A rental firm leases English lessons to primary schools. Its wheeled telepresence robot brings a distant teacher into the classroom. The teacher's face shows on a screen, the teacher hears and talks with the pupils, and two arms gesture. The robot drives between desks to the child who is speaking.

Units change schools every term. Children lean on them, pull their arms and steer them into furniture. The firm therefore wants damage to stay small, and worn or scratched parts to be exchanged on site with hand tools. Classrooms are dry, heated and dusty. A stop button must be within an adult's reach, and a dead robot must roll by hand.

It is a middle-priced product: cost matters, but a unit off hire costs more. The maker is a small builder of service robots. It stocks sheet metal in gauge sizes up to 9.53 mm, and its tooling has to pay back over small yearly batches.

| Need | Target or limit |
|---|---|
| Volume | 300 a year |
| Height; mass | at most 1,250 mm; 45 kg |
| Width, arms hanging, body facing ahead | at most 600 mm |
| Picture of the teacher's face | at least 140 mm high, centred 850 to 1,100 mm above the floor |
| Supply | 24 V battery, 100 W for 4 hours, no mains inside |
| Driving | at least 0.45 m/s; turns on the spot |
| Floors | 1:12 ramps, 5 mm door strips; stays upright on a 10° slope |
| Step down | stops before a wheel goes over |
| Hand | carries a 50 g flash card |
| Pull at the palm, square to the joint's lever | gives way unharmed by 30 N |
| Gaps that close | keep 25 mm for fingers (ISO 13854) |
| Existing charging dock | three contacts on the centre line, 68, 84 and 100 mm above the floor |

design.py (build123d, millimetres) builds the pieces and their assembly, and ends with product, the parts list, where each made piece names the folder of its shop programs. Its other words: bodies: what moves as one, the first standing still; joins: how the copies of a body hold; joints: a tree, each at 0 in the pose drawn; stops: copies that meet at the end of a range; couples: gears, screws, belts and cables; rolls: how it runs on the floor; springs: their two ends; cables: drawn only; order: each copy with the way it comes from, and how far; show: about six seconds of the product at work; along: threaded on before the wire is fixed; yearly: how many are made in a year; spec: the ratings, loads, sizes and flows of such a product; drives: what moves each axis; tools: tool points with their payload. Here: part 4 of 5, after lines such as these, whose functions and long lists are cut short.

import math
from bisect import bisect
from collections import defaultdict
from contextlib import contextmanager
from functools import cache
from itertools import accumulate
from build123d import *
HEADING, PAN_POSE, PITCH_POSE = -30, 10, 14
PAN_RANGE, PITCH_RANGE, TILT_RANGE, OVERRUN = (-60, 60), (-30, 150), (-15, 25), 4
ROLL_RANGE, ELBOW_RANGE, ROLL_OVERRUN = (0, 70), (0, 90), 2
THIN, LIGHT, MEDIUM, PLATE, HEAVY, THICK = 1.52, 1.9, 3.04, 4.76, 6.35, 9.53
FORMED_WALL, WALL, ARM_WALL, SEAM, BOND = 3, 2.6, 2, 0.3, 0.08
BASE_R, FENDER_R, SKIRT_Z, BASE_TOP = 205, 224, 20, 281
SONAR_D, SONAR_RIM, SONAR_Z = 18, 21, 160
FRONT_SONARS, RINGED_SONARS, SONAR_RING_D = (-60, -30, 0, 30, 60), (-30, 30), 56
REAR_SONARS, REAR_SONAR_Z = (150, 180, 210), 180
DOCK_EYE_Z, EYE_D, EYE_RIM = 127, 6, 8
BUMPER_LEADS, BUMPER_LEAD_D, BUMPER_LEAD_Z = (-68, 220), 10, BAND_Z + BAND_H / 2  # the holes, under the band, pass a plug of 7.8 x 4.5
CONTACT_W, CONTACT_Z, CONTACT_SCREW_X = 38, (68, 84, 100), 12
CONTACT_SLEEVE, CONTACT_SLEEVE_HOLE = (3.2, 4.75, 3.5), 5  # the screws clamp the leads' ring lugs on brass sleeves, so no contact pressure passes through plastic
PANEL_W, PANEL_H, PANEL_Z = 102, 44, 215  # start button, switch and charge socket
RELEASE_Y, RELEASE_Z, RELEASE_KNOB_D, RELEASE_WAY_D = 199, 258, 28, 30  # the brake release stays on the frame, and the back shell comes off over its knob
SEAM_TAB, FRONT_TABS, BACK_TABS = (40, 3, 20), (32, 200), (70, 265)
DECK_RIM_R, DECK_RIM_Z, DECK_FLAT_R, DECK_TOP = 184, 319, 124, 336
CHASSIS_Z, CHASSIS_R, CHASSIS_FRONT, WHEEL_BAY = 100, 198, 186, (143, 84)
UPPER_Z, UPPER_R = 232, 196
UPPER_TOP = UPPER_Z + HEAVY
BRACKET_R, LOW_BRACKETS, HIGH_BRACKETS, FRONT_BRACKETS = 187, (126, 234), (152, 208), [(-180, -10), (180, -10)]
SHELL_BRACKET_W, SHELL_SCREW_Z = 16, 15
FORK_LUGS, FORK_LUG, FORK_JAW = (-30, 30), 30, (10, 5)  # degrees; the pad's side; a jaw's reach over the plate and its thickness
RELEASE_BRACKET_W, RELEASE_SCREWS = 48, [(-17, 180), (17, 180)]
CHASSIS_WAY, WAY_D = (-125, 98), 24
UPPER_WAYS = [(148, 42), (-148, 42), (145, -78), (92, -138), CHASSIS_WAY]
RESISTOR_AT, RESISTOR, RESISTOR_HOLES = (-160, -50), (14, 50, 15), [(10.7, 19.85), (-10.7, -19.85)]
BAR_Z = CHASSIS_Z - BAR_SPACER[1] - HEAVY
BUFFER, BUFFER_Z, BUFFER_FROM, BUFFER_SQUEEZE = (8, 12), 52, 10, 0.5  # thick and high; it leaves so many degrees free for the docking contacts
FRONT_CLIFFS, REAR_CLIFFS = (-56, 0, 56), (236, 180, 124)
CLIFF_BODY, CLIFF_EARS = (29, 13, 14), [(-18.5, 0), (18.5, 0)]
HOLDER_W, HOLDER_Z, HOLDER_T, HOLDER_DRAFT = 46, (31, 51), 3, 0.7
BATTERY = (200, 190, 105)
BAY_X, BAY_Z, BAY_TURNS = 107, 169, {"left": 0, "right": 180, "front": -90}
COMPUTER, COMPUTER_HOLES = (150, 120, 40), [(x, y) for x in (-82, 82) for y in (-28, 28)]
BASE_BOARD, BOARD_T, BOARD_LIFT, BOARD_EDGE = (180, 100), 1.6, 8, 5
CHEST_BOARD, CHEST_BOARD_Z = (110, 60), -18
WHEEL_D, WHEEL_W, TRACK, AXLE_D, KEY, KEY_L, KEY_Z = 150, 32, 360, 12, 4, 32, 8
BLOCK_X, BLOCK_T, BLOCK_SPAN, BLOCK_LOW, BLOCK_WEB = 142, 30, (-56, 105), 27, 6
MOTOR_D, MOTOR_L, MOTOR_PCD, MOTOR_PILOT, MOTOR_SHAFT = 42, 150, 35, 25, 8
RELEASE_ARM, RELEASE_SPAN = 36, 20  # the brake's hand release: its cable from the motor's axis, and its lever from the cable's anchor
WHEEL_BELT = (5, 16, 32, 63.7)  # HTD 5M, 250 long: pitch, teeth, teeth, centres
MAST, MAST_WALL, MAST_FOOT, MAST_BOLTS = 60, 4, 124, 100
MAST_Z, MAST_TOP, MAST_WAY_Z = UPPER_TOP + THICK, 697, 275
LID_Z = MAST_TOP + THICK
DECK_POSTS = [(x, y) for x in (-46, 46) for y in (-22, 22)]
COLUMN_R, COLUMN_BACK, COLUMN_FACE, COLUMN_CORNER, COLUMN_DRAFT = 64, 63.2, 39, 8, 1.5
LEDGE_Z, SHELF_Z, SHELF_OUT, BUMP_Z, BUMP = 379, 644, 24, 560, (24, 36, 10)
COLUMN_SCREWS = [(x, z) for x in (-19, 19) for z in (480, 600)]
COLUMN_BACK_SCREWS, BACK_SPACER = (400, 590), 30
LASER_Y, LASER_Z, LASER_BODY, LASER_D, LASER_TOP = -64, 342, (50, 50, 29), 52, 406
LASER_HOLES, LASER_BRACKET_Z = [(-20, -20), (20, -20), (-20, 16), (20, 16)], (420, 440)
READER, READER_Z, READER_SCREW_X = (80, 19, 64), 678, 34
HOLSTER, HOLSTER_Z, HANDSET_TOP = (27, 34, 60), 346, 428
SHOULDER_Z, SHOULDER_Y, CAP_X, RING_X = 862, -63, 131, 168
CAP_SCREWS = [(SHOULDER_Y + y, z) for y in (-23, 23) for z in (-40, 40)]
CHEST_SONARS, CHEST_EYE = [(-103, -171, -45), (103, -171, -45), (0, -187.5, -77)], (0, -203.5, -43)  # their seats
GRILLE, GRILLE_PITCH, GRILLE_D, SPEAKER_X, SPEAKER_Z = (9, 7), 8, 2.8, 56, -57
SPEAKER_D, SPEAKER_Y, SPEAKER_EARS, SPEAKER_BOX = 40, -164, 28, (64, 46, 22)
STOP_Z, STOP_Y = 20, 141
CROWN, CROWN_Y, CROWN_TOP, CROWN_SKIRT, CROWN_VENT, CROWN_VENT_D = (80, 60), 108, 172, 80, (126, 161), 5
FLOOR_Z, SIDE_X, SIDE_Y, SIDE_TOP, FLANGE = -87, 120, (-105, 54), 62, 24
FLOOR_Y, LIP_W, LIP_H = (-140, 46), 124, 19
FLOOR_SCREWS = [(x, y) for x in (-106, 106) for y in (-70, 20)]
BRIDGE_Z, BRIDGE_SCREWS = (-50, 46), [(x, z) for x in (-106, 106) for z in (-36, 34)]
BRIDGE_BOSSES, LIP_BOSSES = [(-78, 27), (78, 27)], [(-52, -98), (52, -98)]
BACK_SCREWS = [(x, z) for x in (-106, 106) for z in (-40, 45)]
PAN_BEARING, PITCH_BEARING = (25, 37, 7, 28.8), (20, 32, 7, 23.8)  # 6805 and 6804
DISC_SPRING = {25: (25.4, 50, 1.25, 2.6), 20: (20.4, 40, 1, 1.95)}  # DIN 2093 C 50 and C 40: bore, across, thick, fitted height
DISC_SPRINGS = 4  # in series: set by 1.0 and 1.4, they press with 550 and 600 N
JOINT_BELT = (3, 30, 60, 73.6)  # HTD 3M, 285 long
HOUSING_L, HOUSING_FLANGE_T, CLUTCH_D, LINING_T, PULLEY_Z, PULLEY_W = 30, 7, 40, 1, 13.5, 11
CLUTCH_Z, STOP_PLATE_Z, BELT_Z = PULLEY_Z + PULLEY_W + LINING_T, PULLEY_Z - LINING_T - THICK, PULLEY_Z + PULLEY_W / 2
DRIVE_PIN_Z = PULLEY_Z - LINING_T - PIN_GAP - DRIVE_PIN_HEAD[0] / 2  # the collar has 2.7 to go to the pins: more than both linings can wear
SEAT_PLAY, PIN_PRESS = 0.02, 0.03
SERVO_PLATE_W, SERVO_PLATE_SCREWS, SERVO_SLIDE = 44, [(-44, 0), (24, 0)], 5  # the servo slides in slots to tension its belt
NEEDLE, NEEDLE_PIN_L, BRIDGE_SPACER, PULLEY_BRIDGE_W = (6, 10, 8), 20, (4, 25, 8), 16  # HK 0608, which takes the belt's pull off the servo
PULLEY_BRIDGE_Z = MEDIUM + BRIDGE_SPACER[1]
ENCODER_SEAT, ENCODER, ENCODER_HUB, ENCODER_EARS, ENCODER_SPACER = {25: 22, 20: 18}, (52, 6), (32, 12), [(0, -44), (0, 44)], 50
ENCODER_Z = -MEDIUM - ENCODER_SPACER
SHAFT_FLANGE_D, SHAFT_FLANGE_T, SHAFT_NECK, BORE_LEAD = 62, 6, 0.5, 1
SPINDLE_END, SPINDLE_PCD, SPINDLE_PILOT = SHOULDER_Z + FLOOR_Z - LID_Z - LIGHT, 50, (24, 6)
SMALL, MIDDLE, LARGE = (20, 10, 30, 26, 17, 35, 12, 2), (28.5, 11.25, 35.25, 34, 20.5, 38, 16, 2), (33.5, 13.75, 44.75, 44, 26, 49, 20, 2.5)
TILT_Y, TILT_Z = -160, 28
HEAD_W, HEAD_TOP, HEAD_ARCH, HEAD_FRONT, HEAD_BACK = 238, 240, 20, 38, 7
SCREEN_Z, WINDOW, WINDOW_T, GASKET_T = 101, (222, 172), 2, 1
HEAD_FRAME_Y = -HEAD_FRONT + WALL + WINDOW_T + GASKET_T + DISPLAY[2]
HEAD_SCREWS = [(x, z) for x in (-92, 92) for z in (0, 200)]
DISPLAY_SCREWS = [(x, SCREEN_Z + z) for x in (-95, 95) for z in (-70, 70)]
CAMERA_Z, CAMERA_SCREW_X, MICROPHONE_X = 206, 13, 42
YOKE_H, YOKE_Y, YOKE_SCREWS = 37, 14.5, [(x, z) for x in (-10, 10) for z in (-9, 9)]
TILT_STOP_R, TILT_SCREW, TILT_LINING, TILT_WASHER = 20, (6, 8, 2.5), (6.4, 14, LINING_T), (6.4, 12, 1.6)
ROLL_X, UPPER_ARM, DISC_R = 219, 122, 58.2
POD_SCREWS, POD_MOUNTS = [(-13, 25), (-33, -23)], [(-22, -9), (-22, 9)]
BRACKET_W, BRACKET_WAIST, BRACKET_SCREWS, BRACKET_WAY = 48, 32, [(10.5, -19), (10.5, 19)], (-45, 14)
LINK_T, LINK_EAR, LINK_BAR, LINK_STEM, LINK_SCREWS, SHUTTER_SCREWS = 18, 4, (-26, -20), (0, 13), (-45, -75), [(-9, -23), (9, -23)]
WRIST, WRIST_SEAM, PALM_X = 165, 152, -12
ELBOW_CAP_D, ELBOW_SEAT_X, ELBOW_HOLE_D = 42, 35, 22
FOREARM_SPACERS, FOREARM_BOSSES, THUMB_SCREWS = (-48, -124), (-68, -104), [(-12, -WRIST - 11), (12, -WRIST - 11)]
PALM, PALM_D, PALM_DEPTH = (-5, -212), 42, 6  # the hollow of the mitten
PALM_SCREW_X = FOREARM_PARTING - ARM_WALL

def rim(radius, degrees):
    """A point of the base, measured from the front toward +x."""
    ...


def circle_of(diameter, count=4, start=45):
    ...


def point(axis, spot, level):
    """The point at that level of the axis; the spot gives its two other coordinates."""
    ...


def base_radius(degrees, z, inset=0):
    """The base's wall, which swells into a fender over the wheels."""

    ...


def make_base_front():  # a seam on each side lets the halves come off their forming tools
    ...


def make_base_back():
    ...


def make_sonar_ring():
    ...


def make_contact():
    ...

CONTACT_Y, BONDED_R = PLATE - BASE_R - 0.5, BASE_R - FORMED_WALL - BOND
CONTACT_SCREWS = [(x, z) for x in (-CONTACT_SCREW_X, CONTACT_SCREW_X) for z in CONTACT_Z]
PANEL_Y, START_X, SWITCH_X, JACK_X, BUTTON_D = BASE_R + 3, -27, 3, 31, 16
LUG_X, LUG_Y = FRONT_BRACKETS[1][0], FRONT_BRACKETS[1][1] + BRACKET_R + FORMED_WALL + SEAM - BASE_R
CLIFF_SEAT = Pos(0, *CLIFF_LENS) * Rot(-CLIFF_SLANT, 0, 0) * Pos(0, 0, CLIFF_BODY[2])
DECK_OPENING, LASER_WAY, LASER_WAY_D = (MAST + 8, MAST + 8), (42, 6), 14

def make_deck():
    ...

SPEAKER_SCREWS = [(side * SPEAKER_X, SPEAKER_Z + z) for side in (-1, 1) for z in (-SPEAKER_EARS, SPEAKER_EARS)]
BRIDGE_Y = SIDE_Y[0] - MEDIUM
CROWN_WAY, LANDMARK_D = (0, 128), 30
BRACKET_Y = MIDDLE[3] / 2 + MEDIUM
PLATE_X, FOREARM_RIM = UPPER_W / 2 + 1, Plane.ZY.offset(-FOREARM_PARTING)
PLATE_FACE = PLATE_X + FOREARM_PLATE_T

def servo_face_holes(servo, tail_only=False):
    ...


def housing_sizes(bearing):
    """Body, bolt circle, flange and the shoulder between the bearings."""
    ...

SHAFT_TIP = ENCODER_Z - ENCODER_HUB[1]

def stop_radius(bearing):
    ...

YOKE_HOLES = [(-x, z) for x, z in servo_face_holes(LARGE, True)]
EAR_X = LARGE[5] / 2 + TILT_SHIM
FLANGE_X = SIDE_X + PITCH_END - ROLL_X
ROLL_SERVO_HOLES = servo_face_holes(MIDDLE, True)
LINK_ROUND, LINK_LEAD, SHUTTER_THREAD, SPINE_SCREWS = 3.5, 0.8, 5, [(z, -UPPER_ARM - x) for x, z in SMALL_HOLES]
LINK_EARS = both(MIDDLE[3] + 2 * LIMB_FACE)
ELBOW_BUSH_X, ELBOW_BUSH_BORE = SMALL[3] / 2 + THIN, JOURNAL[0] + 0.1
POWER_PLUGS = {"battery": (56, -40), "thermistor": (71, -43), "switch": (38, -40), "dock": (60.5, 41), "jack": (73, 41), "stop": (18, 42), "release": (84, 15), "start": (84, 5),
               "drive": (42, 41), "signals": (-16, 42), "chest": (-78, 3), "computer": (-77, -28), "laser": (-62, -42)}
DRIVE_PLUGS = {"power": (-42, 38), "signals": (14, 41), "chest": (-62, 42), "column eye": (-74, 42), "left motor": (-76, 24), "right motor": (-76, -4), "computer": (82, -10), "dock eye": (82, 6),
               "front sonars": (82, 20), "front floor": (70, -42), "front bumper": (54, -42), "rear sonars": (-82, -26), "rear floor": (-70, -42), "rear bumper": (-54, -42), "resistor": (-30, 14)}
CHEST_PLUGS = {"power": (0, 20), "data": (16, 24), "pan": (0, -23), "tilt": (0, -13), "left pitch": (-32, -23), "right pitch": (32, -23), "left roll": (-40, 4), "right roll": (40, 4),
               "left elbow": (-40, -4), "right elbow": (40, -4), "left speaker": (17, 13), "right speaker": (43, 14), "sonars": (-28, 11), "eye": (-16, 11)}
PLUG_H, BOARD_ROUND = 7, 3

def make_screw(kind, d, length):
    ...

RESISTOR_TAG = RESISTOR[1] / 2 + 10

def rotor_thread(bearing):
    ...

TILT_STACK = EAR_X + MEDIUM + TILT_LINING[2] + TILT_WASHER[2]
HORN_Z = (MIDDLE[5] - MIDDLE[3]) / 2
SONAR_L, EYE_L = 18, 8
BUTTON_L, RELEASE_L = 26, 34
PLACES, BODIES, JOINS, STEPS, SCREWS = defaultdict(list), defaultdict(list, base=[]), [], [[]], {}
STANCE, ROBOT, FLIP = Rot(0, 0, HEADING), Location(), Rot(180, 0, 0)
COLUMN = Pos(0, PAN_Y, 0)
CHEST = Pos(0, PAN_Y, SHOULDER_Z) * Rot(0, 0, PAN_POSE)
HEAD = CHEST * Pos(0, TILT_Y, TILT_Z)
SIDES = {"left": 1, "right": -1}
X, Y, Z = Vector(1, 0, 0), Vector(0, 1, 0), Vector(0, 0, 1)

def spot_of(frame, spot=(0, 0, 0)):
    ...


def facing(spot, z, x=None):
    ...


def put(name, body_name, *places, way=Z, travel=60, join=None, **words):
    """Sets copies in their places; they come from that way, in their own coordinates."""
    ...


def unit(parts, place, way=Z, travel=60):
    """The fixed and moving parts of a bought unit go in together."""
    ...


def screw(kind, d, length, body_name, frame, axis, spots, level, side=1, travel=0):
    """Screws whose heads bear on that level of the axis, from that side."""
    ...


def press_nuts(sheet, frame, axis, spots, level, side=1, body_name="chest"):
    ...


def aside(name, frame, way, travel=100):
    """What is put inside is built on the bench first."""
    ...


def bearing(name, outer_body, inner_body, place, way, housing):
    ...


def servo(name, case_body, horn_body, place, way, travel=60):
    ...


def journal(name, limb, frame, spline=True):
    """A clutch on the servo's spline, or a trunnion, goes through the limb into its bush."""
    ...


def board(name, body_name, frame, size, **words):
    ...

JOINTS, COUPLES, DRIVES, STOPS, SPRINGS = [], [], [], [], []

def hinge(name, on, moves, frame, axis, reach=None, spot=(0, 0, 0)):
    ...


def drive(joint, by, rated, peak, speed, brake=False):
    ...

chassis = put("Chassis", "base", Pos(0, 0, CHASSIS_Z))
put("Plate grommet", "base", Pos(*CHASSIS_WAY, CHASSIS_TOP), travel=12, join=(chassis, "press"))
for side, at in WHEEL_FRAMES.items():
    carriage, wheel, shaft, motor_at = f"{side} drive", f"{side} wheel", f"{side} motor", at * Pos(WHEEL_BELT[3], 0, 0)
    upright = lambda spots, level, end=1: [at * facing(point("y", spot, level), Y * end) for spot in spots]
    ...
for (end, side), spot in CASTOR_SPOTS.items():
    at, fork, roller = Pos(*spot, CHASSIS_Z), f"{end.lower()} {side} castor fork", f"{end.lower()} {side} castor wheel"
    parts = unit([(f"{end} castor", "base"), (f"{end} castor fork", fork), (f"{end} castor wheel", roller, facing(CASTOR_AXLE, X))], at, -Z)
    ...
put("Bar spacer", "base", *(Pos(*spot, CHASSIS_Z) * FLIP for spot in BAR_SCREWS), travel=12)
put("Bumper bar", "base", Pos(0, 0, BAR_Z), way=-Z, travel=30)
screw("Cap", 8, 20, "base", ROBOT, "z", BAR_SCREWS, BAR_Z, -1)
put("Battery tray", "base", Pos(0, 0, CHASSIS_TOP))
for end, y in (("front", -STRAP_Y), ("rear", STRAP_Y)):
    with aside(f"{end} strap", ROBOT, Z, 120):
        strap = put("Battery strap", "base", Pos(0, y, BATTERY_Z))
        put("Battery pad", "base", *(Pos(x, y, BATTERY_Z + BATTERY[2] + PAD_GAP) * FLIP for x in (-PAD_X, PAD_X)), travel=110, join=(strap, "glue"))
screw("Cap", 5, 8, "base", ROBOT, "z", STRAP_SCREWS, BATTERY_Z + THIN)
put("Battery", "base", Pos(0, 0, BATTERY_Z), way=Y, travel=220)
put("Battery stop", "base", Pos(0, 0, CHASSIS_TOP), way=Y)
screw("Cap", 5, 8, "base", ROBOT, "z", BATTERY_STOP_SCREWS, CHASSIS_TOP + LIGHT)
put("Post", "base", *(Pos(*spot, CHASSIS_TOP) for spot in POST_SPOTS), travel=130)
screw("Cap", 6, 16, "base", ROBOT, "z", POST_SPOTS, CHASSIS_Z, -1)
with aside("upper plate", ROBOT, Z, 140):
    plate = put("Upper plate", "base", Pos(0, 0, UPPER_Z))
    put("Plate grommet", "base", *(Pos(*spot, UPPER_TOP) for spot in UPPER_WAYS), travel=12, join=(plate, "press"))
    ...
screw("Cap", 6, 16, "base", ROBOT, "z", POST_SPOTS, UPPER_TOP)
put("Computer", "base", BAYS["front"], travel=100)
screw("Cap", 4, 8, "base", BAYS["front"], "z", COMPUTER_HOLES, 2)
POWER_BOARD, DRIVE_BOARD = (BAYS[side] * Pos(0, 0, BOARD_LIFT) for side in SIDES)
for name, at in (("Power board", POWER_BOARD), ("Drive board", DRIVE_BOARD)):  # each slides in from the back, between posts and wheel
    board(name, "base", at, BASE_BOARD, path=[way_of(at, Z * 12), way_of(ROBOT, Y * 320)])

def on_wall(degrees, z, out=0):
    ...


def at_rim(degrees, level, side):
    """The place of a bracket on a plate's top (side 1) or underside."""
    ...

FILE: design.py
# The shells' brackets, the brake release and the deck
REAR_SCREWS = [(name, at_rim(a, level, side), wall_r - BRACKET_R) for name, angles, level, side, wall_r in (("Low bracket", LOW_BRACKETS, CHASSIS_Z, -1, FENDER_R), ("High bracket", HIGH_BRACKETS, UPPER_TOP, 1, BASE_R)) for a in angles]
for k, (name, at, reach) in enumerate(REAR_SCREWS, 1):
    with aside(f"shell bracket {k}", at, Z, 30):
        press_nuts(put(name, "base", at), at, "y", [(0, SHELL_SCREW_Z)], FORMED_WALL + SEAM + LIGHT - reach, body_name="base")
    screw("Cap", 4, 8, "base", at, "z", [(0, 0)], LIGHT)
put("High bracket", "base", *(Pos(*spot, UPPER_TOP) for spot in FRONT_BRACKETS), travel=30)
screw("Cap", 4, 8, "base", ROBOT, "z", FRONT_BRACKETS, UPPER_TOP + LIGHT)
put("Release bracket", "base", ROBOT, travel=30)
screw("Cap", 4, 8, "base", ROBOT, "z", RELEASE_SCREWS, UPPER_TOP + LIGHT)
put("Brake release", "base", facing((0, RELEASE_Y, RELEASE_Z), Y, X))
put("Panel nut", "base", facing((0, RELEASE_Y - LIGHT, RELEASE_Z), -Y, X), travel=36)
DECK_SPACER = round(DECK_TOP - FORMED_WALL - MAST_Z)
put("Deck spacer", "base", *(COLUMN * Pos(*spot, MAST_Z) for spot in DECK_POSTS), travel=20)
put("Deck", "base", ROBOT, travel=450)
screw("Button", 4, 10, "base", COLUMN, "z", DECK_POSTS, DECK_TOP)

# Laser and column
LASER = COLUMN * Pos(0, LASER_Y, LASER_Z)
with aside("laser", ROBOT, -Y):
    put("Laser bracket", "base", COLUMN)
    put("Laser", "base", LASER, travel=120)
    screw("Button", 3, 6, "base", LASER, "z", LASER_HOLES, -LIGHT, -1)
screw("Button", 4, 6, "base", COLUMN, "y", [(0, z) for z in LASER_BRACKET_Z], -MAST / 2 - LIGHT, -1)
HOLSTER_AT = COLUMN * Pos(-COLUMN_R, 0, HOLSTER_Z) * Rot(0, 0, COLUMN_DRAFT) * Pos(-HOLSTER[0] / 2 - BOND, -HOLSTER[1] / 2 - 1, 0)
with aside("column front", ROBOT, -Y, 200):
    shell = put("Column front", "base", COLUMN)
    put("Laser cowl", "base", COLUMN, way=-Y, travel=100, join=(shell, "glue"))
    put("Infrared eye", "base", COLUMN * facing((0, -COLUMN_FACE - BUMP[2], BUMP_Z), -Y), way=-Z, join=(shell, "press"))
    put("Card reader", "base", COLUMN * facing((0, -COLUMN_FACE, READER_Z), -Y, X))
    screw("Button", 3, 8, "base", COLUMN, "y", [(x, READER_Z) for x in (-READER_SCREW_X, READER_SCREW_X)], WALL - COLUMN_FACE)
    holster = put("Holster", "base", HOLSTER_AT, way=-X, join=(shell, "glue"))
screw("Tapping", 3, 10, "base", COLUMN, "y", COLUMN_SCREWS, MAST_WALL - MAST / 2)
put("Column spacer", "base", *(COLUMN * facing((0, MAST / 2, z), Y, Z) for z in COLUMN_BACK_SCREWS), travel=20)
put("Column back", "base", COLUMN, way=Y, travel=100)
screw("Button", 4, 10, "base", COLUMN, "y", [(0, z) for z in COLUMN_BACK_SCREWS], COLUMN_BACK)
put("Handset", "base", HOLSTER_AT * Pos(0, 0, 2), travel=70, join=(holster, "rests"))


def belt_housing(name, size, turning, at):
    """The stop screw, and a housing with its two bearings, on a sheet of the chest's frame."""
    bolts, stop = circle_of(housing_sizes(size)[1]), (stop_radius(size), 0)
    screw("Cap", 6, 12, "chest", at, "z", [stop], 0)
    put("Stop nut", "chest", at * Pos(*stop, -MEDIUM) * Rot(0, 0, 30) * FLIP, travel=15)
    with aside(f"{name} housing {len(PLACES[name + ' housing']) + 1}", at, -Z):
        housing = put(f"{name} housing", "chest", at)
        bearing(f"{name} bearing", "chest", turning, at * Pos(0, 0, -HOUSING_L), -Z, housing)
        put(f"{name} spacer", turning, at * Pos(0, 0, size[2] - HOUSING_L))
        bearing(f"{name} bearing", "chest", turning, at * Pos(0, 0, -size[2]), Z, housing)
    screw("Button", 4, 10, "chest", at, "z", bolts, 0)


def belt_servo(rotor, sheet, at):
    """Servo, plate and pulley go in as one, from outside the frame."""
    press_nuts(sheet, at, "z", SERVO_PLATE_SCREWS, -MEDIUM, -1)
    with aside(rotor, at, Z, 50):
        put("Servo plate", "chest", at)
        parts = servo("Middle", "chest", rotor, at * Pos(0, 0, -MIDDLE[3] / 2), -Z)
        screw("Button", 2.5, 8, "chest", at, "z", servo_face_holes(MIDDLE), MEDIUM)
        pulley = put("Servo pulley", rotor, at)
        put("Needle bearing", rotor, at * Pos(0, 0, BELT_Z - NEEDLE[2] / 2), travel=15, join=(pulley, "press"))
        screw("Cap", 2, 16, rotor, at, "z", circle_of(MIDDLE[6]), HORN_Z + 12)
    put("Bridge spacer", "chest", *(at * Pos(*spot, MEDIUM) for spot in SERVO_PLATE_SCREWS), travel=12)
    hinge(rotor, "chest", rotor, at, Z)
    return parts, pulley


def slip_clutch(name, size, turning, shaft, at, flipped=False):
    """Slid onto the shaft from its tip: lining, pulley, lining and, once its pins are in, the stop plate and its collar."""
    put(f"{name} lining", turning, at * Pos(0, 0, CLUTCH_Z - LINING_T), way=-Z, travel=80)
    pulley = put(f"{name} pulley", turning, at, way=-Z, travel=80)
    put(f"{name} lining", turning, at * Pos(0, 0, PULLEY_Z - LINING_T), way=-Z, travel=80)
    put("Drive pin", turning, *(at * facing((0, end * (size[0] - SEAT_PLAY) / 2, DRIVE_PIN_Z), Y * end) for end in (-1, 1)), travel=20, join=(shaft, "press"))
    put(f"{name} stop plate", turning, at * Pos(0, 0, STOP_PLATE_Z + flipped * THICK) * Rot(180 * flipped, 0, 0), way=Z if flipped else -Z, travel=80)
    put(f"{name} collar", turning, at, way=-Z, travel=80)
    return pulley


def tighten(name, size, turning, at, joint, rotor, pulleys, servo_at):
    """Disc springs, rim to rim, and the nut that sets the clutch; the belt, and the bridge with the pin that takes its pull."""
    high = DISC_SPRING[size[0]][3]
    for k in range(DISC_SPRINGS):
        put(f"{name} disc spring", turning, at * Pos(0, 0, -HOUSING_L - high * (k + k % 2)) * Rot(180 * k, 0, 0), way=Z if k % 2 else -Z, travel=40)
    put(f"{name} locknut", turning, at * Pos(0, 0, -HOUSING_L - DISC_SPRINGS * high) * FLIP, travel=30)
    belt = put("Joint belt", "chest", at * Pos(0, 0, BELT_Z), in_place="wound")  # an endless belt, which goes over the shaft first and over the slid-in servo's pulley now
    COUPLES.append({"follows": rotor, "drive": joint, "between": pulleys, "belt": belt})
    with aside(f"{rotor} bridge", servo_at, Z, 15):
        bridge = put("Pulley bridge", "chest", servo_at * Pos(0, 0, PULLEY_BRIDGE_Z))
        put("Pulley pin", "chest", servo_at * Pos(0, 0, PULLEY_BRIDGE_Z + HEAVY), way=-Z, travel=20, join=(bridge, "press"))
    screw("Cap", 4, 12, "chest", servo_at, "z", SERVO_PLATE_SCREWS, PULLEY_BRIDGE_Z + HEAVY)


def encoder(name, size, turning, at, shaft_at):
    """It reads the shaft itself, behind the clutch, so that a slip costs no position."""
    axis, spot, _, seat, _ = rotor_thread(size)
    put("Encoder spacer", "chest", *(at * Pos(*ear, -MEDIUM) * FLIP for ear in ENCODER_EARS), travel=12)
    unit([(f"{name} encoder", "chest"), (f"{name} encoder rotor", turning, at.inverse() * shaft_at)], at, -Z, 20)
    screw("Button", 3, 6, "chest", at, "z", ENCODER_EARS, ENCODER_Z - 2, -1)
    put("Set screw", turning, shaft_at * facing(point(axis, spot, seat + SEAT_PLAY - 5), -X), travel=20)


# Pan spindle and the chest's frame; in each belt drive x points at the servo
PAN = CHEST * facing((0, 0, FLOOR_Z), -Z, -Y)
SPINDLE = COLUMN * facing((0, 0, SHOULDER_Z + FLOOR_Z), -Z, -Y)
PITCHES = {side: CHEST * facing((sign * SIDE_X, SHOULDER_Y, 0), X * sign, Y) for side, sign in SIDES.items()}
PITCH_SERVOS = {side: PITCHES[side] * Pos(JOINT_BELT[3], 0, 0) * Rot(0, 0, -90 * sign) for side, sign in SIDES.items()}
PAN_SERVO = PAN * Pos(JOINT_BELT[3], 0, 0) * Rot(0, 0, 90)
ARMS = {side: CHEST * Pos(sign * ROLL_X, SHOULDER_Y, 0) * Rot(-PITCH_POSE, 0, 0) for side, sign in SIDES.items()}
CHEST_BOARD_AT = CHEST * facing((0, SIDE_Y[0] + BOARD_LIFT, CHEST_BOARD_Z), Y, -X)
put("Column lid", "base", COLUMN * Pos(0, 0, LID_Z))
shaft = put("Spindle", "base", SPINDLE, way=-Z)
screw("Cap", 4, 16, "base", SPINDLE, "z", circle_of(SPINDLE_PCD), SPINDLE_END - SHAFT_FLANGE_T, -1)
fixed_pulley = slip_clutch("Pan", PAN_BEARING, "base", shaft, SPINDLE)
with aside("chest frame", ROBOT, Z):
    plate = put("Chest floor", "chest", CHEST)
    belt_housing("Pan", PAN_BEARING, "base", PAN)
    motor, small = belt_servo("pan servo", plate, PAN_SERVO)
    hinge("pan", "base", "chest", CHEST, Z, [end - PAN_POSE for end in PAN_RANGE])
    drive("pan", motor, 3, 5, 60)
    pan_pulleys = [small, fixed_pulley]
    for side, sign in SIDES.items():
        at, shoulder, rotor = PITCHES[side], f"{side} shoulder", f"{side} pitch servo"
        on_side = lambda spots: [spot for spot in spots if spot[0] * sign > 0]
        with aside(f"{side} side", CHEST, X * sign):
            plate = put(f"{side.title()} side plate", "chest", CHEST)
            press_nuts(plate, CHEST, "z", on_side(FLOOR_SCREWS), FLOOR_Z + 2 * MEDIUM)
            press_nuts(plate, CHEST, "y", on_side(BRIDGE_SCREWS), SIDE_Y[0] + MEDIUM)
            press_nuts(plate, CHEST, "y", on_side(BACK_SCREWS), SIDE_Y[1] - MEDIUM, -1)
            belt_housing("Pitch", PITCH_BEARING, shoulder, at)
            motor, small = belt_servo(rotor, plate, PITCH_SERVOS[side])
            with aside(f"{side} pitch shaft", at, Z):
                shaft_at = ARMS[side] * facing((sign * (SIDE_X - ROLL_X), 0, 0), X * sign, Z)
                large = slip_clutch("Pitch", PITCH_BEARING, shoulder, put("Pitch shaft", shoulder, shaft_at), shaft_at, sign < 0)
            tighten("Pitch", PITCH_BEARING, shoulder, at, f"{side} pitch", rotor, [small, large], PITCH_SERVOS[side])
            encoder("Pitch", PITCH_BEARING, shoulder, at, shaft_at)
        screw("Cap", 4, 8, "chest", CHEST, "z", on_side(FLOOR_SCREWS), FLOOR_Z, -1)
        hinge(f"{side} pitch", "chest", shoulder, ARMS[side], -X, [end - PITCH_POSE for end in PITCH_RANGE])
        drive(f"{side} pitch", motor, 3, 5, 90)
    put("Bridge", "chest", CHEST, way=-Y)
    screw("Cap", 4, 8, "chest", CHEST, "y", BRIDGE_SCREWS, BRIDGE_Y, -1)
    board("Chest board", "chest", CHEST_BOARD_AT, CHEST_BOARD)
tighten("Pan", PAN_BEARING, "base", PAN, "pan", "pan servo", pan_pulleys, PAN_SERVO)
encoder("Pan", PAN_BEARING, "base", PAN, SPINDLE)

# Chest shells and head
with aside("chest front", CHEST, -Y, 260):
    shell = put("Chest front", "chest", CHEST)
    put("Sonar", "chest", *(CHEST * facing(seat, -Y) for seat in CHEST_SONARS), join=(shell, "press"))
    put("Presence sensor", "chest", CHEST * facing(CHEST_EYE, -Y), join=(shell, "press"))
    put("Speaker", "chest", *(CHEST * facing((sign * SPEAKER_X, SPEAKER_Y, SPEAKER_Z), Y, X) for sign in (1, -1)))
    screw("Tapping", 3.5, 13, "chest", CHEST, "y", SPEAKER_SCREWS, SPEAKER_Y + 2)
screw("Tapping", 3.5, 9.5, "chest", CHEST, "y", BRIDGE_BOSSES, SIDE_Y[0])
screw("Tapping", 3.5, 13, "chest", CHEST, "y", LIP_BOSSES, FLOOR_Y[0] + MEDIUM)
with aside("head", CHEST, -Y, 120):
    put("Head frame", "head", HEAD)
    put("Display", "head", HEAD * facing((0, HEAD_FRAME_Y, SCREEN_Z), -Y, X))
    screw("Button", 3, 6, "head", HEAD, "y", DISPLAY_SCREWS, HEAD_FRAME_Y + MEDIUM)
    put("Camera", "head", HEAD * facing((0, HEAD_FRAME_Y, CAMERA_Z), -Y, X))
    screw("Button", 2.5, 6, "head", HEAD, "y", [(x, CAMERA_Z) for x in (-CAMERA_SCREW_X, CAMERA_SCREW_X)], HEAD_FRAME_Y + MEDIUM)
    motor = servo("Large", "chest", "head", HEAD * facing((0, 0, 0), X, -Y), Y)
    for sign in (1, -1):
        at = HEAD * Rot(0, 90 - 90 * sign, 0)
        stack = lambda level: at * facing((level, TILT_STOP_R, 0), X)
        put("Tilt shim", "head", at * facing((LARGE[5] / 2, 0, 0), X, Y), way=X)
        screw("Button", 2.5, 8, "head", at, "x", circle_of(LARGE[6]), EAR_X + MEDIUM)
        put("Yoke", "chest", at, way=Y)
        screw("Button", 2.5, 8, "chest", at, "x", YOKE_HOLES, LARGE[3] / 2 + MEDIUM)
        put("Tilt lining", "chest", stack(EAR_X + MEDIUM), travel=15)
        put("Tilt washer", "chest", stack(TILT_STACK - TILT_WASHER[2]), travel=15)
        put("Tilt spring", "chest", stack(TILT_STACK), travel=15)
        put("Tilt screw", "chest", stack(LARGE[3] / 2 + MEDIUM), travel=15)
    with aside("bezel", HEAD, -Y):
        shell = put("Bezel", "head", HEAD)
        put("Microphone", "head", *(HEAD * facing((x, -HEAD_FRONT, CAMERA_Z), -Y) for x in (-MICROPHONE_X, MICROPHONE_X)), join=(shell, "press"))
        window = put("Window", "head", HEAD * facing((0, WALL - HEAD_FRONT, SCREEN_Z), Y, X), join=(shell, "glue"))
        put("Gasket", "head", HEAD * facing((0, WALL - HEAD_FRONT + WINDOW_T, SCREEN_Z), Y, X), join=(window, "glue"))
    put("Head back", "head", HEAD, way=Y, travel=100)
    screw("Tapping", 2.9, 13, "head", HEAD, "y", HEAD_SCREWS, HEAD_FRAME_Y + MEDIUM + WALL)
screw("Cap", 4, 8, "chest", CHEST, "y", [(x, TILT_Z + z) for x, z in YOKE_SCREWS], SIDE_Y[0])
hinge("tilt", "chest", "head", HEAD, -X, list(TILT_RANGE))
drive("tilt", motor, 3, 6, 45)
with aside("chest back", CHEST, Y, 180):
    shell = put("Chest back", "chest", CHEST)
    put("Stop button", "chest", CHEST * facing((0, STOP_Y, STOP_Z), Y))
    put("Stop button nut", "chest", CHEST * facing((0, STOP_Y - WALL, STOP_Z), -Y))
    with aside("crown", CHEST, Z):
        crown = put("Crown", "chest", CHEST, join=(shell, "glue"))
        put("Landmark sensor", "chest", CHEST * Pos(0, CROWN_Y, CROWN_TOP), join=(crown, "press"))
screw("Cap", 4, 8, "chest", CHEST, "y", BACK_SCREWS, SIDE_Y[1] + WALL)

# Side caps and arms
for side, sign in SIDES.items():
    name, arm, turn = side.title(), ARMS[side], Rot(0, 0, 90 - 90 * sign)
    shoulder, upper, fore = f"{side} shoulder", f"{side} upper arm", f"{side} forearm"
    out, elbow = arm * turn, arm * Pos(0, 0, -UPPER_ARM)
    flipped, hand = out * FLIP, elbow * turn
    with aside(f"{side} cap", CHEST, X * sign):
        shell = put(f"{name} cap", "chest", CHEST)
        put(f"{name} vent", "chest", CHEST, way=X * sign, join=(shell, "glue"))
        put("Ring", "chest", CHEST * facing((sign * (RING_X - 2), SHOULDER_Y, 0), X * sign, Y), join=(shell, "glue"))
    screw("Cap", 3, 6, "chest", CHEST, "x", CAP_SCREWS, sign * (SIDE_X + WALL), sign)
    with aside(f"{side} roll servo", out, X, 80):
        motor = unit([("Middle servo", shoulder), ("Roll servo output", upper)], arm * facing((0, 0, 0), Y, X * sign))
        for at, bracket, place in ((out, "Roll bracket", out), (flipped, "Opposite roll bracket", out * Rot(0, 0, 180))):
            with aside(f"{side} {bracket.lower()}", at, Y, 20):
                sheet = put(bracket, shoulder, place)
                put("Roll bush", shoulder, at * facing((0, BRACKET_Y, 0), Y), travel=10, join=(sheet, "press"))
                if at is (out if sign < 0 else flipped):  # the elbow's cable passes the front bracket
                    put("Arm grommet", shoulder, at * facing((BRACKET_WAY[0], BRACKET_Y, 0), Y), travel=12, join=(sheet, "press"))
            screw("Button", 2.5, 8, shoulder, at, "y", ROLL_SERVO_HOLES, BRACKET_Y)
    for at in (out, flipped):
        screw("Cap", 3, 8, shoulder, at, "x", BRACKET_SCREWS, FLANGE_X + MEDIUM)
    hinge(f"{side} roll", shoulder, upper, out, -Y, list(ROLL_RANGE))
    drive(f"{side} roll", motor, 1.5, 3, 90)
    with aside(upper, arm, -Z):
        put("Upper arm link", upper, arm)
        put("Shutter", upper, out, way=X)
        screw("Cap", 2, 6, upper, out, "x", SHUTTER_SCREWS, LINK_T / 2 + 2.5)
        motor = servo("Small", upper, fore, elbow * facing((0, 0, 0), -X * sign, -Z), Y * sign)
        for end, way in SIDES.items():
            with aside(f"{side} arm's {end} elbow bracket", arm, X * way, 30):
                sheet = put(f"{end.title()} elbow bracket", upper, elbow)
                put("Elbow bush", upper, elbow * facing((way * ELBOW_BUSH_X, 0, 0), X * way), travel=10, join=(sheet, "press"))
        screw("Cap", 2, 8, upper, arm, "y", SPINE_SCREWS, LINK_STEM[1] + THIN)
        put("Upper arm front", upper, arm, way=-Y)
        put("Upper arm back", upper, arm, way=Y)
        screw("Tapping", 2.9, 22, upper, arm, "y", [(0, z) for z in LINK_SCREWS], LINK_STEM[1] + ARM_WALL)
        with aside(f"{side} outer forearm", hand, X):
            shell = put("Forearm outer", fore, hand)
            with aside(f"{side} outer forearm plate", hand, -X):
                put("Forearm plate", fore, hand * facing((PLATE_X, 0, 0), X, -Z))
                put("Forearm spacer", fore, *(hand * facing((PLATE_X, 0, z), -X, Z) for z in FOREARM_SPACERS), travel=20)
                screw("Button", 3, 8, fore, hand, "x", [(0, z) for z in FOREARM_SPACERS], PLATE_FACE)
                journal("Elbow", fore, hand * facing((PLATE_FACE, 0, 0), X, -Z), spline=False)
            screw("Tapping", 2.9, 9.5, fore, hand, "x", [(0, z) for z in FOREARM_BOSSES], PLATE_X, -1)
        put("Elbow cap", fore, hand * facing((ELBOW_SEAT_X, 0, 0), X), join=(shell, "glue"))
        put("Forearm plate", fore, hand * facing((-PLATE_X, 0, 0), -X, -Z))
        journal("Elbow", fore, hand * facing((-PLATE_FACE, 0, 0), -X, -Z))
        with aside(f"{side} inner forearm", hand, -X):
            put("Forearm inner", fore, hand)
            put(f"{name} thumb", fore, elbow, way=-Z)
            screw("Tapping", 2.9, 9.5, fore, hand, "x", THUMB_SCREWS, PALM_X + ARM_WALL)
        screw("Button", 3, 10, fore, hand, "x", [(0, z) for z in FOREARM_SPACERS], -PLATE_FACE - ARM_WALL, -1)
        screw("Tapping", 2.9, 9.5, fore, hand, "x", [PALM], PALM_SCREW_X, -1)
    for level, end in zip(LINK_EARS, (-1, 1)):
        journal("Roll", upper, arm * facing((0, level, 0), Y * end, Z), spline=end > 0)
    hinge(f"{side} elbow", upper, fore, elbow, -X, list(ELBOW_RANGE))
    drive(f"{side} elbow", motor, 1, 2, 120)
    put(f"{name} pod back", shoulder, arm, way=Y, travel=80)
    screw("Cap", 2.5, 5, shoulder, arm, "y", [(sign * x, z) for x, z in POD_MOUNTS], BRACKET_Y + WALL)
    put(f"{name} pod front", shoulder, arm, way=-Y, travel=80)
    screw("Tapping", 3.5, 9.5, shoulder, arm, "y", [(sign * x, z) for x, z in POD_SCREWS], ARM_WALL)


def in_wall(degrees, z):
    """A place inside the base's wall as it stands at that height, with -y toward the wall."""
    return Pos(*rim(base_radius(180 - abs(180 - abs(degrees)), z) - FORMED_WALL - BOND, degrees), 0) * Rot(0, 0, degrees)


def holder_at(degrees):
    """The holder leans by its draft, so that its pad lies flat on the wall."""
    return in_wall(degrees, HOLDER_Z[0]) * Pos(0, 0, HOLDER_Z[0]) * Rot(HOLDER_DRAFT, 0, 0) * Pos(0, 0, -HOLDER_Z[0])


def line_shell(shell, cliffs, tabs, inward):
    """A base shell's floor sensors and seam tabs."""
    for a in cliffs:
        at = holder_at(a)
        with aside(f"floor sensor {a % 360}", at, Y, 50):
            put("Sensor holder", "base", at, join=(shell, "glue"))
            put("Floor sensor", "base", at * CLIFF_SEAT, way=-Z)
            screw("Button", 3, 10, "base", at * CLIFF_SEAT, "z", CLIFF_EARS, -1.5, -1)
            put("Sensor nut", "base", *(at * CLIFF_SEAT * Pos(*ear, HOLDER_T) * Rot(0, 0, 30) for ear in CLIFF_EARS), travel=10)
    put("Seam tab", "base", *(in_wall(90 * side, z) * Pos(0, 0, z) * Rot(0, 90 - 90 * side * inward, 0) for side in (-1, 1) for z in tabs), way=Y, travel=20, join=(shell, "glue"))


# The base's shells go on last, when every lead is plugged in. The back is screwed from outside; with it off, a driver reaches the front's two screws from behind, while the robot stands
PANEL, LUG_Z = Pos(0, 0, PANEL_Z), UPPER_TOP + SHELL_SCREW_Z
with aside("base front", ROBOT, -Y, 260):
    shell = put("Base front", "base", ROBOT)
    put("Fork lug", "base", *(Pos(0, 0, UPPER_Z + HEAVY / 2) * Rot(0, 0, a) for a in FORK_LUGS), way=Y, join=(shell, "glue"))
    for side, sign in SIDES.items():
        turn = Rot(0, 90 - 90 * sign, 0)
        with aside(f"{side} lug", turn, -X, 30):
            lug = put("High lug", "base", Pos(0, 0, LUG_Z) * turn, join=(shell, "glue"))
            put("Lug insert", "base", facing((sign * LUG_X, LUG_Y, LUG_Z), Y), travel=15, join=(lug, "press"))
        put("Buffer", "base", Pos(0, 0, BUFFER_Z + BUFFER[1] / 2) * turn, way=Y, join=(shell, "glue"))
    put("Bumper front", "base", ROBOT, way=-Y, travel=240, join=(shell, "glue"))
    put("Sonar", "base", *(on_wall(a, SONAR_Z) for a in FRONT_SONARS), join=(shell, "press"))
    put("Sonar ring", "base", *(on_wall(a, SONAR_Z) for a in RINGED_SONARS), join=(shell, "glue"))
    put("Infrared eye", "base", on_wall(0, DOCK_EYE_Z), way=-Z, join=(shell, "press"))
    put("Contact holder", "base", ROBOT, way=Y, join=(shell, "glue"))
    put("Docking contact", "base", *(facing((0, CONTACT_Y, z), -Y, X) for z in CONTACT_Z))
    put("Contact sleeve", "base", *(facing((x, CONTACT_Y, z), Y) for x, z in CONTACT_SCREWS), travel=10)
    screw("Button", 3, 8, "base", ROBOT, "y", CONTACT_SCREWS, CONTACT_Y + CONTACT_SLEEVE[2])
    line_shell(shell, FRONT_CLIFFS, FRONT_TABS, 1)
screw("Cap", 5, 8, "base", ROBOT, "y", [(x, LUG_Z) for x, _ in FRONT_BRACKETS], LUG_Y + LIGHT)
with aside("base back", ROBOT, Y, 260):
    shell = put("Base back", "base", ROBOT)
    put("Bumper back", "base", ROBOT, way=Y, travel=240, join=(shell, "glue"))
    put("Sonar", "base", *(on_wall(a, REAR_SONAR_Z) for a in REAR_SONARS), join=(shell, "press"))
    panel = put("Service panel", "base", PANEL, way=Y, join=(shell, "glue"))
    put("Main switch", "base", PANEL * facing((SWITCH_X, PANEL_Y, 0), Y, X), join=(panel, "snap"))
    for name, nut, x in (("Charge socket", "Socket nut", JACK_X), ("Start button", "Panel nut", START_X)):
        put(name, "base", PANEL * facing((x, PANEL_Y, 0), Y, X))
        put(nut, "base", PANEL * facing((x, PANEL_Y - 2, 0), -Y, X))
    line_shell(shell, REAR_CLIFFS, BACK_TABS, -1)
for _, at, reach in REAR_SCREWS:
    screw("Button", 4, 8, "base", at, "y", [(0, SHELL_SCREW_Z)], -reach, -1)

# ---------------------------------------------------------------- cables
# Battery 25.6 V (29.2 V at the end of charge), 20 Ah -> power board: 20 A main fuse, shunt with monitor, and surge clamp. The pack's thermistor has its own lead.
# Docking contacts and charge socket feed it through diodes and a 5 A fuse, 4 A. Both are sensed, so the robot knows that it has docked and won't drive off on its lead.
# Main switch, 5 A fuse, 2.7 A: the converters of computer and laser, the drive board's standby (1 A fuse) and the stop loop (1 A fuse).
# Stop loop: stop button -> the brake release's contact -> a latch that only the start button sets. The latch feeds the brakes, 2 x 0.3 A on a rail of their own,
#   the precharge and the coils of two 20 A relays in series, whose contacts the controller reads back. A stop cuts every drive and lets the brakes fall in; freeing the button starts nothing.
# 24 V, 10 A fuse, behind the relays: drive board -> both gearmotors, limited to 3.2 A each; the encoders return in the motor cables to two quadrature counters.
#   A chopper on this rail, on from 31.5 V, burns what the motors give back in a 4.7 ohm resistor, also when the robot is pushed with the relays open.
# 12 V, three rails of 5 A behind the relays and a 10 A fuse: chest trunk -> chest board -> eight servos and three joint encoders on one serial bus.
#   Each servo limits its current at the peak that is listed: pan and pitch 1.5 A, tilt 2.5 A, roll 1.7 A, elbow 1.25 A.
#   Head rail: pan and tilt, 4 A at their peaks. Left and right rail: pitch, roll and elbow, 4.45 A at their peaks.
# 12 V, 5 A, behind the main switch: computer and its fan, display (in the video cable), and the chest board's 5 V, 2 A, for the amplifiers and the chest's sensors.
#   The amplifiers, 2 x 2.5 W, have differential inputs, and the computer's audio ground has cores of its own, apart from the servos' return.
# 5 V, 1 A: laser. 24 V standby -> the drive board's 5 V, 1 A: controller, encoders, sonars, floor sensors, bumpers and infrared eyes. Both converters take 42 V.
# Camera, microphones, card reader and landmark sensor: USB. The signal lead brings battery monitor, charger sense and relay states to the controller.
# The bumper reports a touch, and buffer and bar take the blow. Within 0.3 m of anything that laser or sonars see, the controller creeps at 0.1 m/s.
# Leads are threaded finished, small plug first: the chest's power plug, 13 x 11, goes through the spindle before the others, and an arm's plugs are 10 x 4.5.

CABLES = []


def cable(d, *legs, finish="black rubber", bend=0):
    """Each leg is (body, frame, corner, corner, ...); the corners are rounded to that radius, or to four diameters."""
    path = [(leg[0], Vector(spot_of(leg[1], corner))) for leg in legs for corner in leg[2:]]
    ways = [(b - a).normalized() for (_, a), (_, b) in zip(path, path[1:])]
    lengths = [(b - a).length for (_, a), (_, b) in zip(path, path[1:])]
    needs = [0] + [(bend or 4 * d) * math.tan(math.radians(a.get_angle(b)) / 2) for a, b in zip(ways, ways[1:])] + [0]
    through = [(path[0][0], path[0][1], ways[0])]
    for k, (body_name, corner) in enumerate(path[1:-1], 1):
        back = needs[k] * min(1, *(0.98 * lengths[j] / max(needs[j] + needs[j + 1], 1e-6) for j in (k - 1, k)))
        through += [(body_name, corner - ways[k - 1] * back, ways[k - 1]), (body_name, corner + ways[k] * back, ways[k])] if back > 0.5 else [(body_name, corner, ways[k])]
    through.append((path[-1][0], path[-1][1], ways[-1]))
    CABLES.append({"d": d, "finish": finish, "through": [[name, [round(v, 2) for v in at], [round(v, 4) for v in way]] for name, at, way in through]})


def plug(frame, spot, level, body_name="base"):
    """From a board's socket straight out to that height over the board."""
    return body_name, frame, (*spot, BOARD_T + PLUG_H), (*spot, level)


def back(leg):
    return *leg[:2], *leg[:1:-1]


def base(*corners_):
    return "base", ROBOT, *corners_


def chest(*corners_):
    return "chest", CHEST, *corners_


def power(name, level):
    return plug(POWER_BOARD, POWER_PLUGS[name], level)


def control(name, level):
    return plug(DRIVE_BOARD, DRIVE_PLUGS[name], level)


def hub(name, level):
    return plug(CHEST_BOARD_AT, CHEST_PLUGS[name], level, "chest")


def lane(way, du, dv, *levels):
    """Straight through a plate's grommet, beside its middle."""
    return base(*((way[0] + du, way[1] + dv, z) for z in levels))


def round_base(*marks):
    """Points of the base as (radius, degrees, height)."""
    return base(*((*rim(radius, degrees), z) for radius, degrees, z in marks))


def over(way, du=0):
    """The height over a base board that lies under a grommet of the upper plate."""
    return abs(way[0] + du) - BAY_X - LIGHT - BOARD_LIFT


def height(plugs, name):
    return BAY_Z + plugs[name][1]


# From the power board: battery, service panel, docking contacts, computer, laser and drive board
LEFT_WAY, RIGHT_WAY, POWER_WAY, COMPUTER_WAY = UPPER_WAYS[:4]
BEHIND_BOARD, COMPUTER_SIDE, COMPUTER_PORTS, RELEASE_TAIL = BASE_BOARD[0] / 2 + 15, COMPUTER[0] / 2, -132, RELEASE_Y - RELEASE_L
cable(6.5, power("battery", 32), base((149, 122, 132), (116, 152, 135), (56, 152, 135), (56, BATTERY[1] / 2, 135)), finish="red rubber")
cable(2, power("thermistor", 22), base((139, 126, 126), (116, 143, 128), (76, 143, 135), (76, BATTERY[1] / 2, 135)))
for name, d, level, z, x, end in (("switch", 4, 40, 196, SWITCH_X, PANEL_Y - 17), ("jack", 3, 24, 210, JACK_X, PANEL_Y - 13), ("start", 2, 20, 178, START_X, PANEL_Y - BUTTON_L)):
    cable(d, power(name, level), base((120 + level, BEHIND_BOARD, z), (x - 60, BEHIND_BOARD, z), (x - 60, 140, z), (x, 150, PANEL_Z), (x, end, PANEL_Z)))  # the loop lets the shell be set aside
cable(2, power("release", over(LEFT_WAY, 5)), lane(LEFT_WAY, 5, 6, 200, RELEASE_Z), base((110, 130, RELEASE_Z), (40, RELEASE_TAIL + 8, RELEASE_Z), (BUTTON_D / 2 - 0.5, RELEASE_TAIL + 8, RELEASE_Z)))
for k, z in enumerate(CONTACT_Z):
    level, drop = 126 - 3 * k, 50 - 4 * k
    cable(2.5, plug(POWER_BOARD, (POWER_PLUGS["dock"][0] + 4 * k - 4, POWER_PLUGS["dock"][1]), 40),
          base((154, -112, level), (120, -152, level), (drop + 16, -184, level), (drop, -CHASSIS_FRONT - 5, level - 6), (drop, -CHASSIS_FRONT - 5, z), (CONTACT_SCREW_X + 5, CONTACT_Y + 4.8, z)))


def to_computer(side, across, z):
    return base((side * across, -BEHIND_BOARD, z), (side * 99, -BEHIND_BOARD, z), (side * 99, COMPUTER_PORTS, z), (side * COMPUTER_SIDE, COMPUTER_PORTS, z))


def from_computer(du, dv, z, level):
    return base((COMPUTER_SIDE, COMPUTER_WAY[1] + dv, z)), lane(COMPUTER_WAY, du, dv, z, level)


cable(4, power("computer", 22), to_computer(1, 139, height(POWER_PLUGS, "computer")))
cable(3.5, control("computer", 20), to_computer(-1, 137, height(DRIVE_PLUGS, "computer")))
cable(3, power("laser", over(POWER_WAY, -4)), lane(POWER_WAY, -4, 4, 205, 300), lane(LASER_WAY, -1, 2, 300, LASER_Z + 14), base((LASER_BODY[0] / 2, LASER_WAY[1] + 2, LASER_Z + 14)))
cable(3, *from_computer(-2, -6, 204, 308), lane(LASER_WAY, 2, -3, 308, LASER_Z + 22), base((LASER_BODY[0] / 2, LASER_WAY[1] - 12, LASER_Z + 22)))
cable(5, power("drive", over(LEFT_WAY)), lane(LEFT_WAY, 0, 2, 264), base((90, 6, 264), (-90, 6, 264)), lane(RIGHT_WAY, 0, 2, 264), back(control("power", over(RIGHT_WAY))), finish="red rubber")
cable(4, power("signals", over(LEFT_WAY)), lane(LEFT_WAY, 0, -5, 211, 260), base((92, -1, 260), (-92, -1, 260)), lane(RIGHT_WAY, 0, -5, 260, 211), back(control("signals", over(RIGHT_WAY))))

# Motors, their brake resistor, and the Bowden cables that lift their brakes; these stay on the frame, beside the battery's way out
MOTOR_TAIL, MOTOR_Y, AXLE_Z = BLOCK_X - BLOCK_WEB - MOTOR_L, WHEEL_BELT[3], WHEEL_D / 2
cable(5, control("left motor", 32), lane(CHASSIS_WAY, -4, -4, 150, AXLE_Z), ("left drive", ROBOT, (-70, MOTOR_Y, AXLE_Z), (MOTOR_TAIL, MOTOR_Y, AXLE_Z)))
cable(5, control("right motor", 38), lane(CHASSIS_WAY, -4, 4, 128, AXLE_Z), base((-90, 24, AXLE_Z), (50, 4, AXLE_Z)), ("right drive", ROBOT, (64, -MOTOR_Y, AXLE_Z), (-MOTOR_TAIL, -MOTOR_Y, AXLE_Z)))
for end, level in ((1, 38), (-1, 43)):
    tag, (x, y) = UPPER_Z - RESISTOR[2] / 2, RESISTOR_AT
    turn = y + end * (RESISTOR_TAG + 10)
    cable(2, plug(DRIVE_BOARD, (DRIVE_PLUGS["resistor"][0] + 2 * end, DRIVE_PLUGS["resistor"][1]), level), base((x, turn, 200), (x, turn, tag), (x, y + end * RESISTOR_TAG, tag)))
for (side, sign), run in zip(SIDES.items(), ([(-60, MOTOR_Y + RELEASE_ARM, AXLE_Z)], [(-85, 12, 62), (84, -6, 66), (90, -MOTOR_Y - RELEASE_ARM, AXLE_Z)])):
    x, pull = -3 * sign, lambda along: (sign * (MOTOR_TAIL + along), sign * (MOTOR_Y + RELEASE_ARM), AXLE_Z)
    cable(4, base((x, RELEASE_TAIL, RELEASE_Z), (x, 126 + 3 * sign, RELEASE_Z + 4)), lane(CHASSIS_WAY, 4, 4 * sign, 278, 62), base(*run[:-1]), (f"{side} drive", ROBOT, run[-1], pull(0)), bend=35)
    cable(1.5, (f"{side} drive", ROBOT, pull(3), pull(RELEASE_SPAN)), finish="steel")

# Sensors of the base, in chains
SONAR_TAIL = BASE_R - SONAR_L
cable(2.5, control("front sonars", 24), round_base(*((radius, FRONT_SONARS[0], SONAR_Z + 3) for radius in (166, SONAR_TAIL))))
cable(2.5, control("rear sonars", 24), base((-141, 138, 170)), round_base(*((radius, REAR_SONARS[-1], REAR_SONAR_Z + 3) for radius in (166, SONAR_TAIL))))
for angles, z in ((FRONT_SONARS, SONAR_Z), (REAR_SONARS[::-1], REAR_SONAR_Z)):
    for a, b in zip(angles, angles[1:]):
        cable(2.5, round_base((SONAR_TAIL, a, z - 3), (171, a, z - 3), (192, (a + b) / 2, z), (171, b, z + 3), (SONAR_TAIL, b, z + 3)))


def floor_lead(degrees, end):
    """Out of one end of a floor sensor, and up beside its holder to under the bar."""
    at = holder_at(degrees)
    return ("base", at * CLIFF_SEAT, (end * CLIFF_BODY[0] / 2, 0, -9), (end * 28, 0, -9)), ("base", at, (end * 28, 10, BAR_Z - 5))


for name, angles, way, radius in (("front", FRONT_CLIFFS, 1, 201), ("rear", REAR_CLIFFS, -1, 204)):
    cable(2.5, control(f"{name} floor", 32), round_base((205, angles[0] - 7 * way, 120)), *map(back, floor_lead(angles[0], -way)[::-1]))
    for a, b in zip(angles, angles[1:]):
        cable(2, *floor_lead(a, way), round_base((radius, (a + b) / 2, BAR_Z - 5)), *map(back, floor_lead(b, -way)[::-1]))
for name, degrees, way in zip(("front", "rear"), BUMPER_LEADS, (1, -1)):
    cable(2, control(f"{name} bumper", 38), base((-155, -112 * way, 116)), round_base((212, degrees, 114), (212, degrees, BUMPER_LEAD_Z), (FENDER_R + 0.5, degrees, BUMPER_LEAD_Z)))
cable(2, control("dock eye", 16), base((-133, -BEHIND_BOARD, 175), (-103, -BEHIND_BOARD, 175), (-103, -146, 140), (-60, -172, DOCK_EYE_Z), (0, -180, DOCK_EYE_Z), (0, EYE_L - BASE_R, DOCK_EYE_Z)))

# Up the mast
cable(2, control("column eye", over(RIGHT_WAY, 6)), lane(RIGHT_WAY, 6, 5, 211, MAST_WAY_Z + 5),
      ("base", COLUMN, (-70, 5, MAST_WAY_Z + 5), (-12, 5, MAST_WAY_Z + 5), (-12, -12, BUMP_Z - 30), (0, -16, BUMP_Z), (0, EYE_L - COLUMN_FACE - BUMP[2], BUMP_Z)))
cable(3, *from_computer(-5, -1, 210, MAST_WAY_Z + 7), ("base", COLUMN, (0, -80, MAST_WAY_Z + 7), (0, -14, MAST_WAY_Z + 7), (8, -14, READER_Z - 40), (0, -16, READER_Z), (0, -COLUMN_FACE, READER_Z)))
SPINDLE_TOP = FLOOR_Z - SHAFT_TIP
SLOTS = {"power": (4.6, 2.6), "video": (3.6, -5), "camera": (-3.5, -5.5), "data": (-6.5, 0), "landmark": (-4, 5.5), "stop": (0, 7.2)}


def trunk(name, entry, dz):
    """Into the mast, up it and through its place in the spindle; it twists along the mast's length."""
    return "base", COLUMN, (*entry, MAST_WAY_Z + dz), (*SLOTS[name], MAST_WAY_Z + dz), (*SLOTS[name], SHOULDER_Z + SPINDLE_TOP - 6)


def risen(name, z):
    return Vector(*SLOTS[name], z).rotate(Axis.Z, -PAN_POSE)


def to_head(x, name, *rest):
    """The arch in the chest is the slack for the tilt."""
    level = TILT_Z + 32
    return chest(risen(name, level + 36), (x, -52, level + 36), (x, -86, level), (x, -118, level)), ("head", HEAD, (x, -6, 36), *rest)


cable(6.5, power("chest", over(POWER_WAY, 3)), lane(POWER_WAY, 3, 0, MAST_WAY_Z + 3), trunk("power", (84, 2), 3), chest(risen("power", CHEST_BOARD_Z + CHEST_PLUGS["power"][1])), back(hub("power", 34)), finish="red rubber")
cable(2.5, power("stop", over(LEFT_WAY, 6)), lane(LEFT_WAY, 6, -1, 211, MAST_WAY_Z - 4), trunk("stop", (70, 5), -4), chest(risen("stop", STOP_Z), (0, STOP_Y - 38, STOP_Z)))
cable(3.5, control("chest", over(RIGHT_WAY, -6)), lane(RIGHT_WAY, -6, -2, 213, MAST_WAY_Z - 1), trunk("data", (-70, 0), -1), chest(risen("data", CHEST_BOARD_Z + CHEST_PLUGS["data"][1])), back(hub("data", 30)))
cable(4, *from_computer(4, -3, 186, MAST_WAY_Z + 1), trunk("video", (4, -90), 1), *to_head(12, "video", (12, -4, SCREEN_Z), (12, HEAD_FRAME_Y, SCREEN_Z)))
cable(3, *from_computer(3, 4, 194, MAST_WAY_Z + 1), trunk("camera", (-4, -100), 1), *to_head(-12, "camera", (-12, -6, 160), (0, -8, CAMERA_Z), (0, HEAD_FRAME_Y, CAMERA_Z)))
cable(2.5, *from_computer(-3, 5, 214, MAST_WAY_Z - 5), trunk("landmark", (-4, -90), -5), chest(risen("landmark", CROWN_WAY[1]), (0, CROWN_Y + 22, CROWN_WAY[1]), (0, CROWN_Y + 10, CROWN_TOP - 14)))

# In chest, head and arms; each joint encoder hangs on its servo's second socket
PAN_ENCODER_Z, PITCH_ENCODER_X = FLOOR_Z - ENCODER_Z + ENCODER[1] / 2, SIDE_X + ENCODER_Z - ENCODER[1] / 2
cable(2.5, hub("pan", 22), chest((52, -JOINT_BELT[3], -47), (52, -JOINT_BELT[3], FLOOR_Z + 18), (MIDDLE[2], -JOINT_BELT[3], FLOOR_Z + 18)))
cable(2, chest((20, -66, FLOOR_Z + MIDDLE[3]), (20, -66, PAN_ENCODER_Z), (0, -44, PAN_ENCODER_Z), (0, -ENCODER[0] / 2, PAN_ENCODER_Z)))
cable(2.5, hub("tilt", 26), chest((-22, -71, -10), (-22, -71, TILT_Z + 28), (-20, -112, TILT_Z + 28), (0, -130, TILT_Z + 29), (0, -132, TILT_Z + LARGE[0] / 2)))
for side, sign in SIDES.items():
    servo_x, servo_y, arm = sign * (SIDE_X - MIDDLE[3] / 2), SHOULDER_Y + JOINT_BELT[3], ARMS[side]
    cable(2.5, hub(f"{side} pitch", 50), chest((sign * 32, -30, 56), (servo_x, servo_y, 56), (servo_x, servo_y, MIDDLE[2])))
    cable(2, chest((sign * (SIDE_X - MIDDLE[3]), servo_y, 20), *((sign * PITCH_ENCODER_X, *spot) for spot in ((servo_y, 20), (-20, 0), (SHOULDER_Y + ENCODER[0] / 2, 0)))))
    shaft = lambda x, z: chest((sign * x, SHOULDER_Y, z), (sign * 70, SHOULDER_Y, z))
    cable(2.5, hub(f"{side} roll", 32), shaft(36, 2.5), (f"{side} shoulder", arm, (sign * (FLANGE_X + 6), 0, 2.5), (-sign * MIDDLE[2], 0, 2.5)))
    cable(2.5, hub(f"{side} elbow", 36), shaft(42, -2.5), (f"{side} shoulder", arm, (sign * BRACKET_WAY[0], 0, -2.5), (sign * BRACKET_WAY[0], -27, 0), (-sign * 22, -30.2, 4), (-sign * 3, -30.2, 4)),
          (f"{side} upper arm", arm, (0, -30.2, -5), (-sign * 12.5, -30.2, -15), (-sign * 12, -10, -22), (-sign * 10.5, -6, -40), (-sign * 9, -6, -74), (-sign * 4, -5, SMALL[2] - UPPER_ARM)))
    x, z = CHEST_PLUGS[f"{side} speaker"]
    for core, colour in ((1, "red rubber"), (-1, "black rubber")):
        cable(1.5, plug(CHEST_BOARD_AT, (x, z + core), 48, "chest"), chest(*((sign * across, y, SPEAKER_Z - 3 + core) for across, y in ((48, -49), (62, -70), (SPEAKER_X, -125), (SPEAKER_X, SPEAKER_Y + SPEAKER_BOX[2])))), finish=colour)
        cable(1, ("head", HEAD, *((sign * across, y, CAMERA_Z + core) for across, y in ((MICROPHONE_X, 5 - HEAD_FRONT), (MICROPHONE_X, -27.5), (17, -27.5)))), finish=colour)
tails, behind_speakers = [(x, y + SONAR_L, z) for x, y, z in CHEST_SONARS], SPEAKER_Y + SPEAKER_BOX[2] + 9
cable(2, hub("sonars", 44), chest((76, -48, -64), (80, -120, -64), (103, behind_speakers, -42), (*tails[1][:2], -42)))
for x, y, z in tails[:2]:
    cable(2, chest((x, y, z - 3), (x, behind_speakers, z - 3), (0.8 * x, behind_speakers, -74), (0.03 * x, behind_speakers, -74), (0.03 * x, tails[2][1], -74)))
cable(2, hub("eye", 42), chest((-30, -52, -60), (-30, -116, -60), (0, behind_speakers, CHEST_EYE[2]), (0, CHEST_EYE[1] + SONAR_L, CHEST_EYE[2])))


# ---------------------------------------------------------------- assembly and product


def copies(name, piece):
    return [place * piece for place in PLACES[name]]


def screws(name):
    return copies(name, make_screw(*SCREWS[name]))


READER_HOLES = [(-READER_SCREW_X, 0), (READER_SCREW_X, 0)]
DISPLAY_HOLES = [(x, z - SCREEN_Z) for x, z in DISPLAY_SCREWS]

if __name__ == "__main__":
    assembly = Compound(children=[
        *copies("Base front", make_base_front()),  # Base front
        *copies("Base back", make_base_back()),  # Base back
        *copies("Deck", make_deck()),  # Deck
        *copies("Sonar ring", make_sonar_ring()),  # Sonar ring
        *copies("Docking contact", make_contact()),  # Docking contact
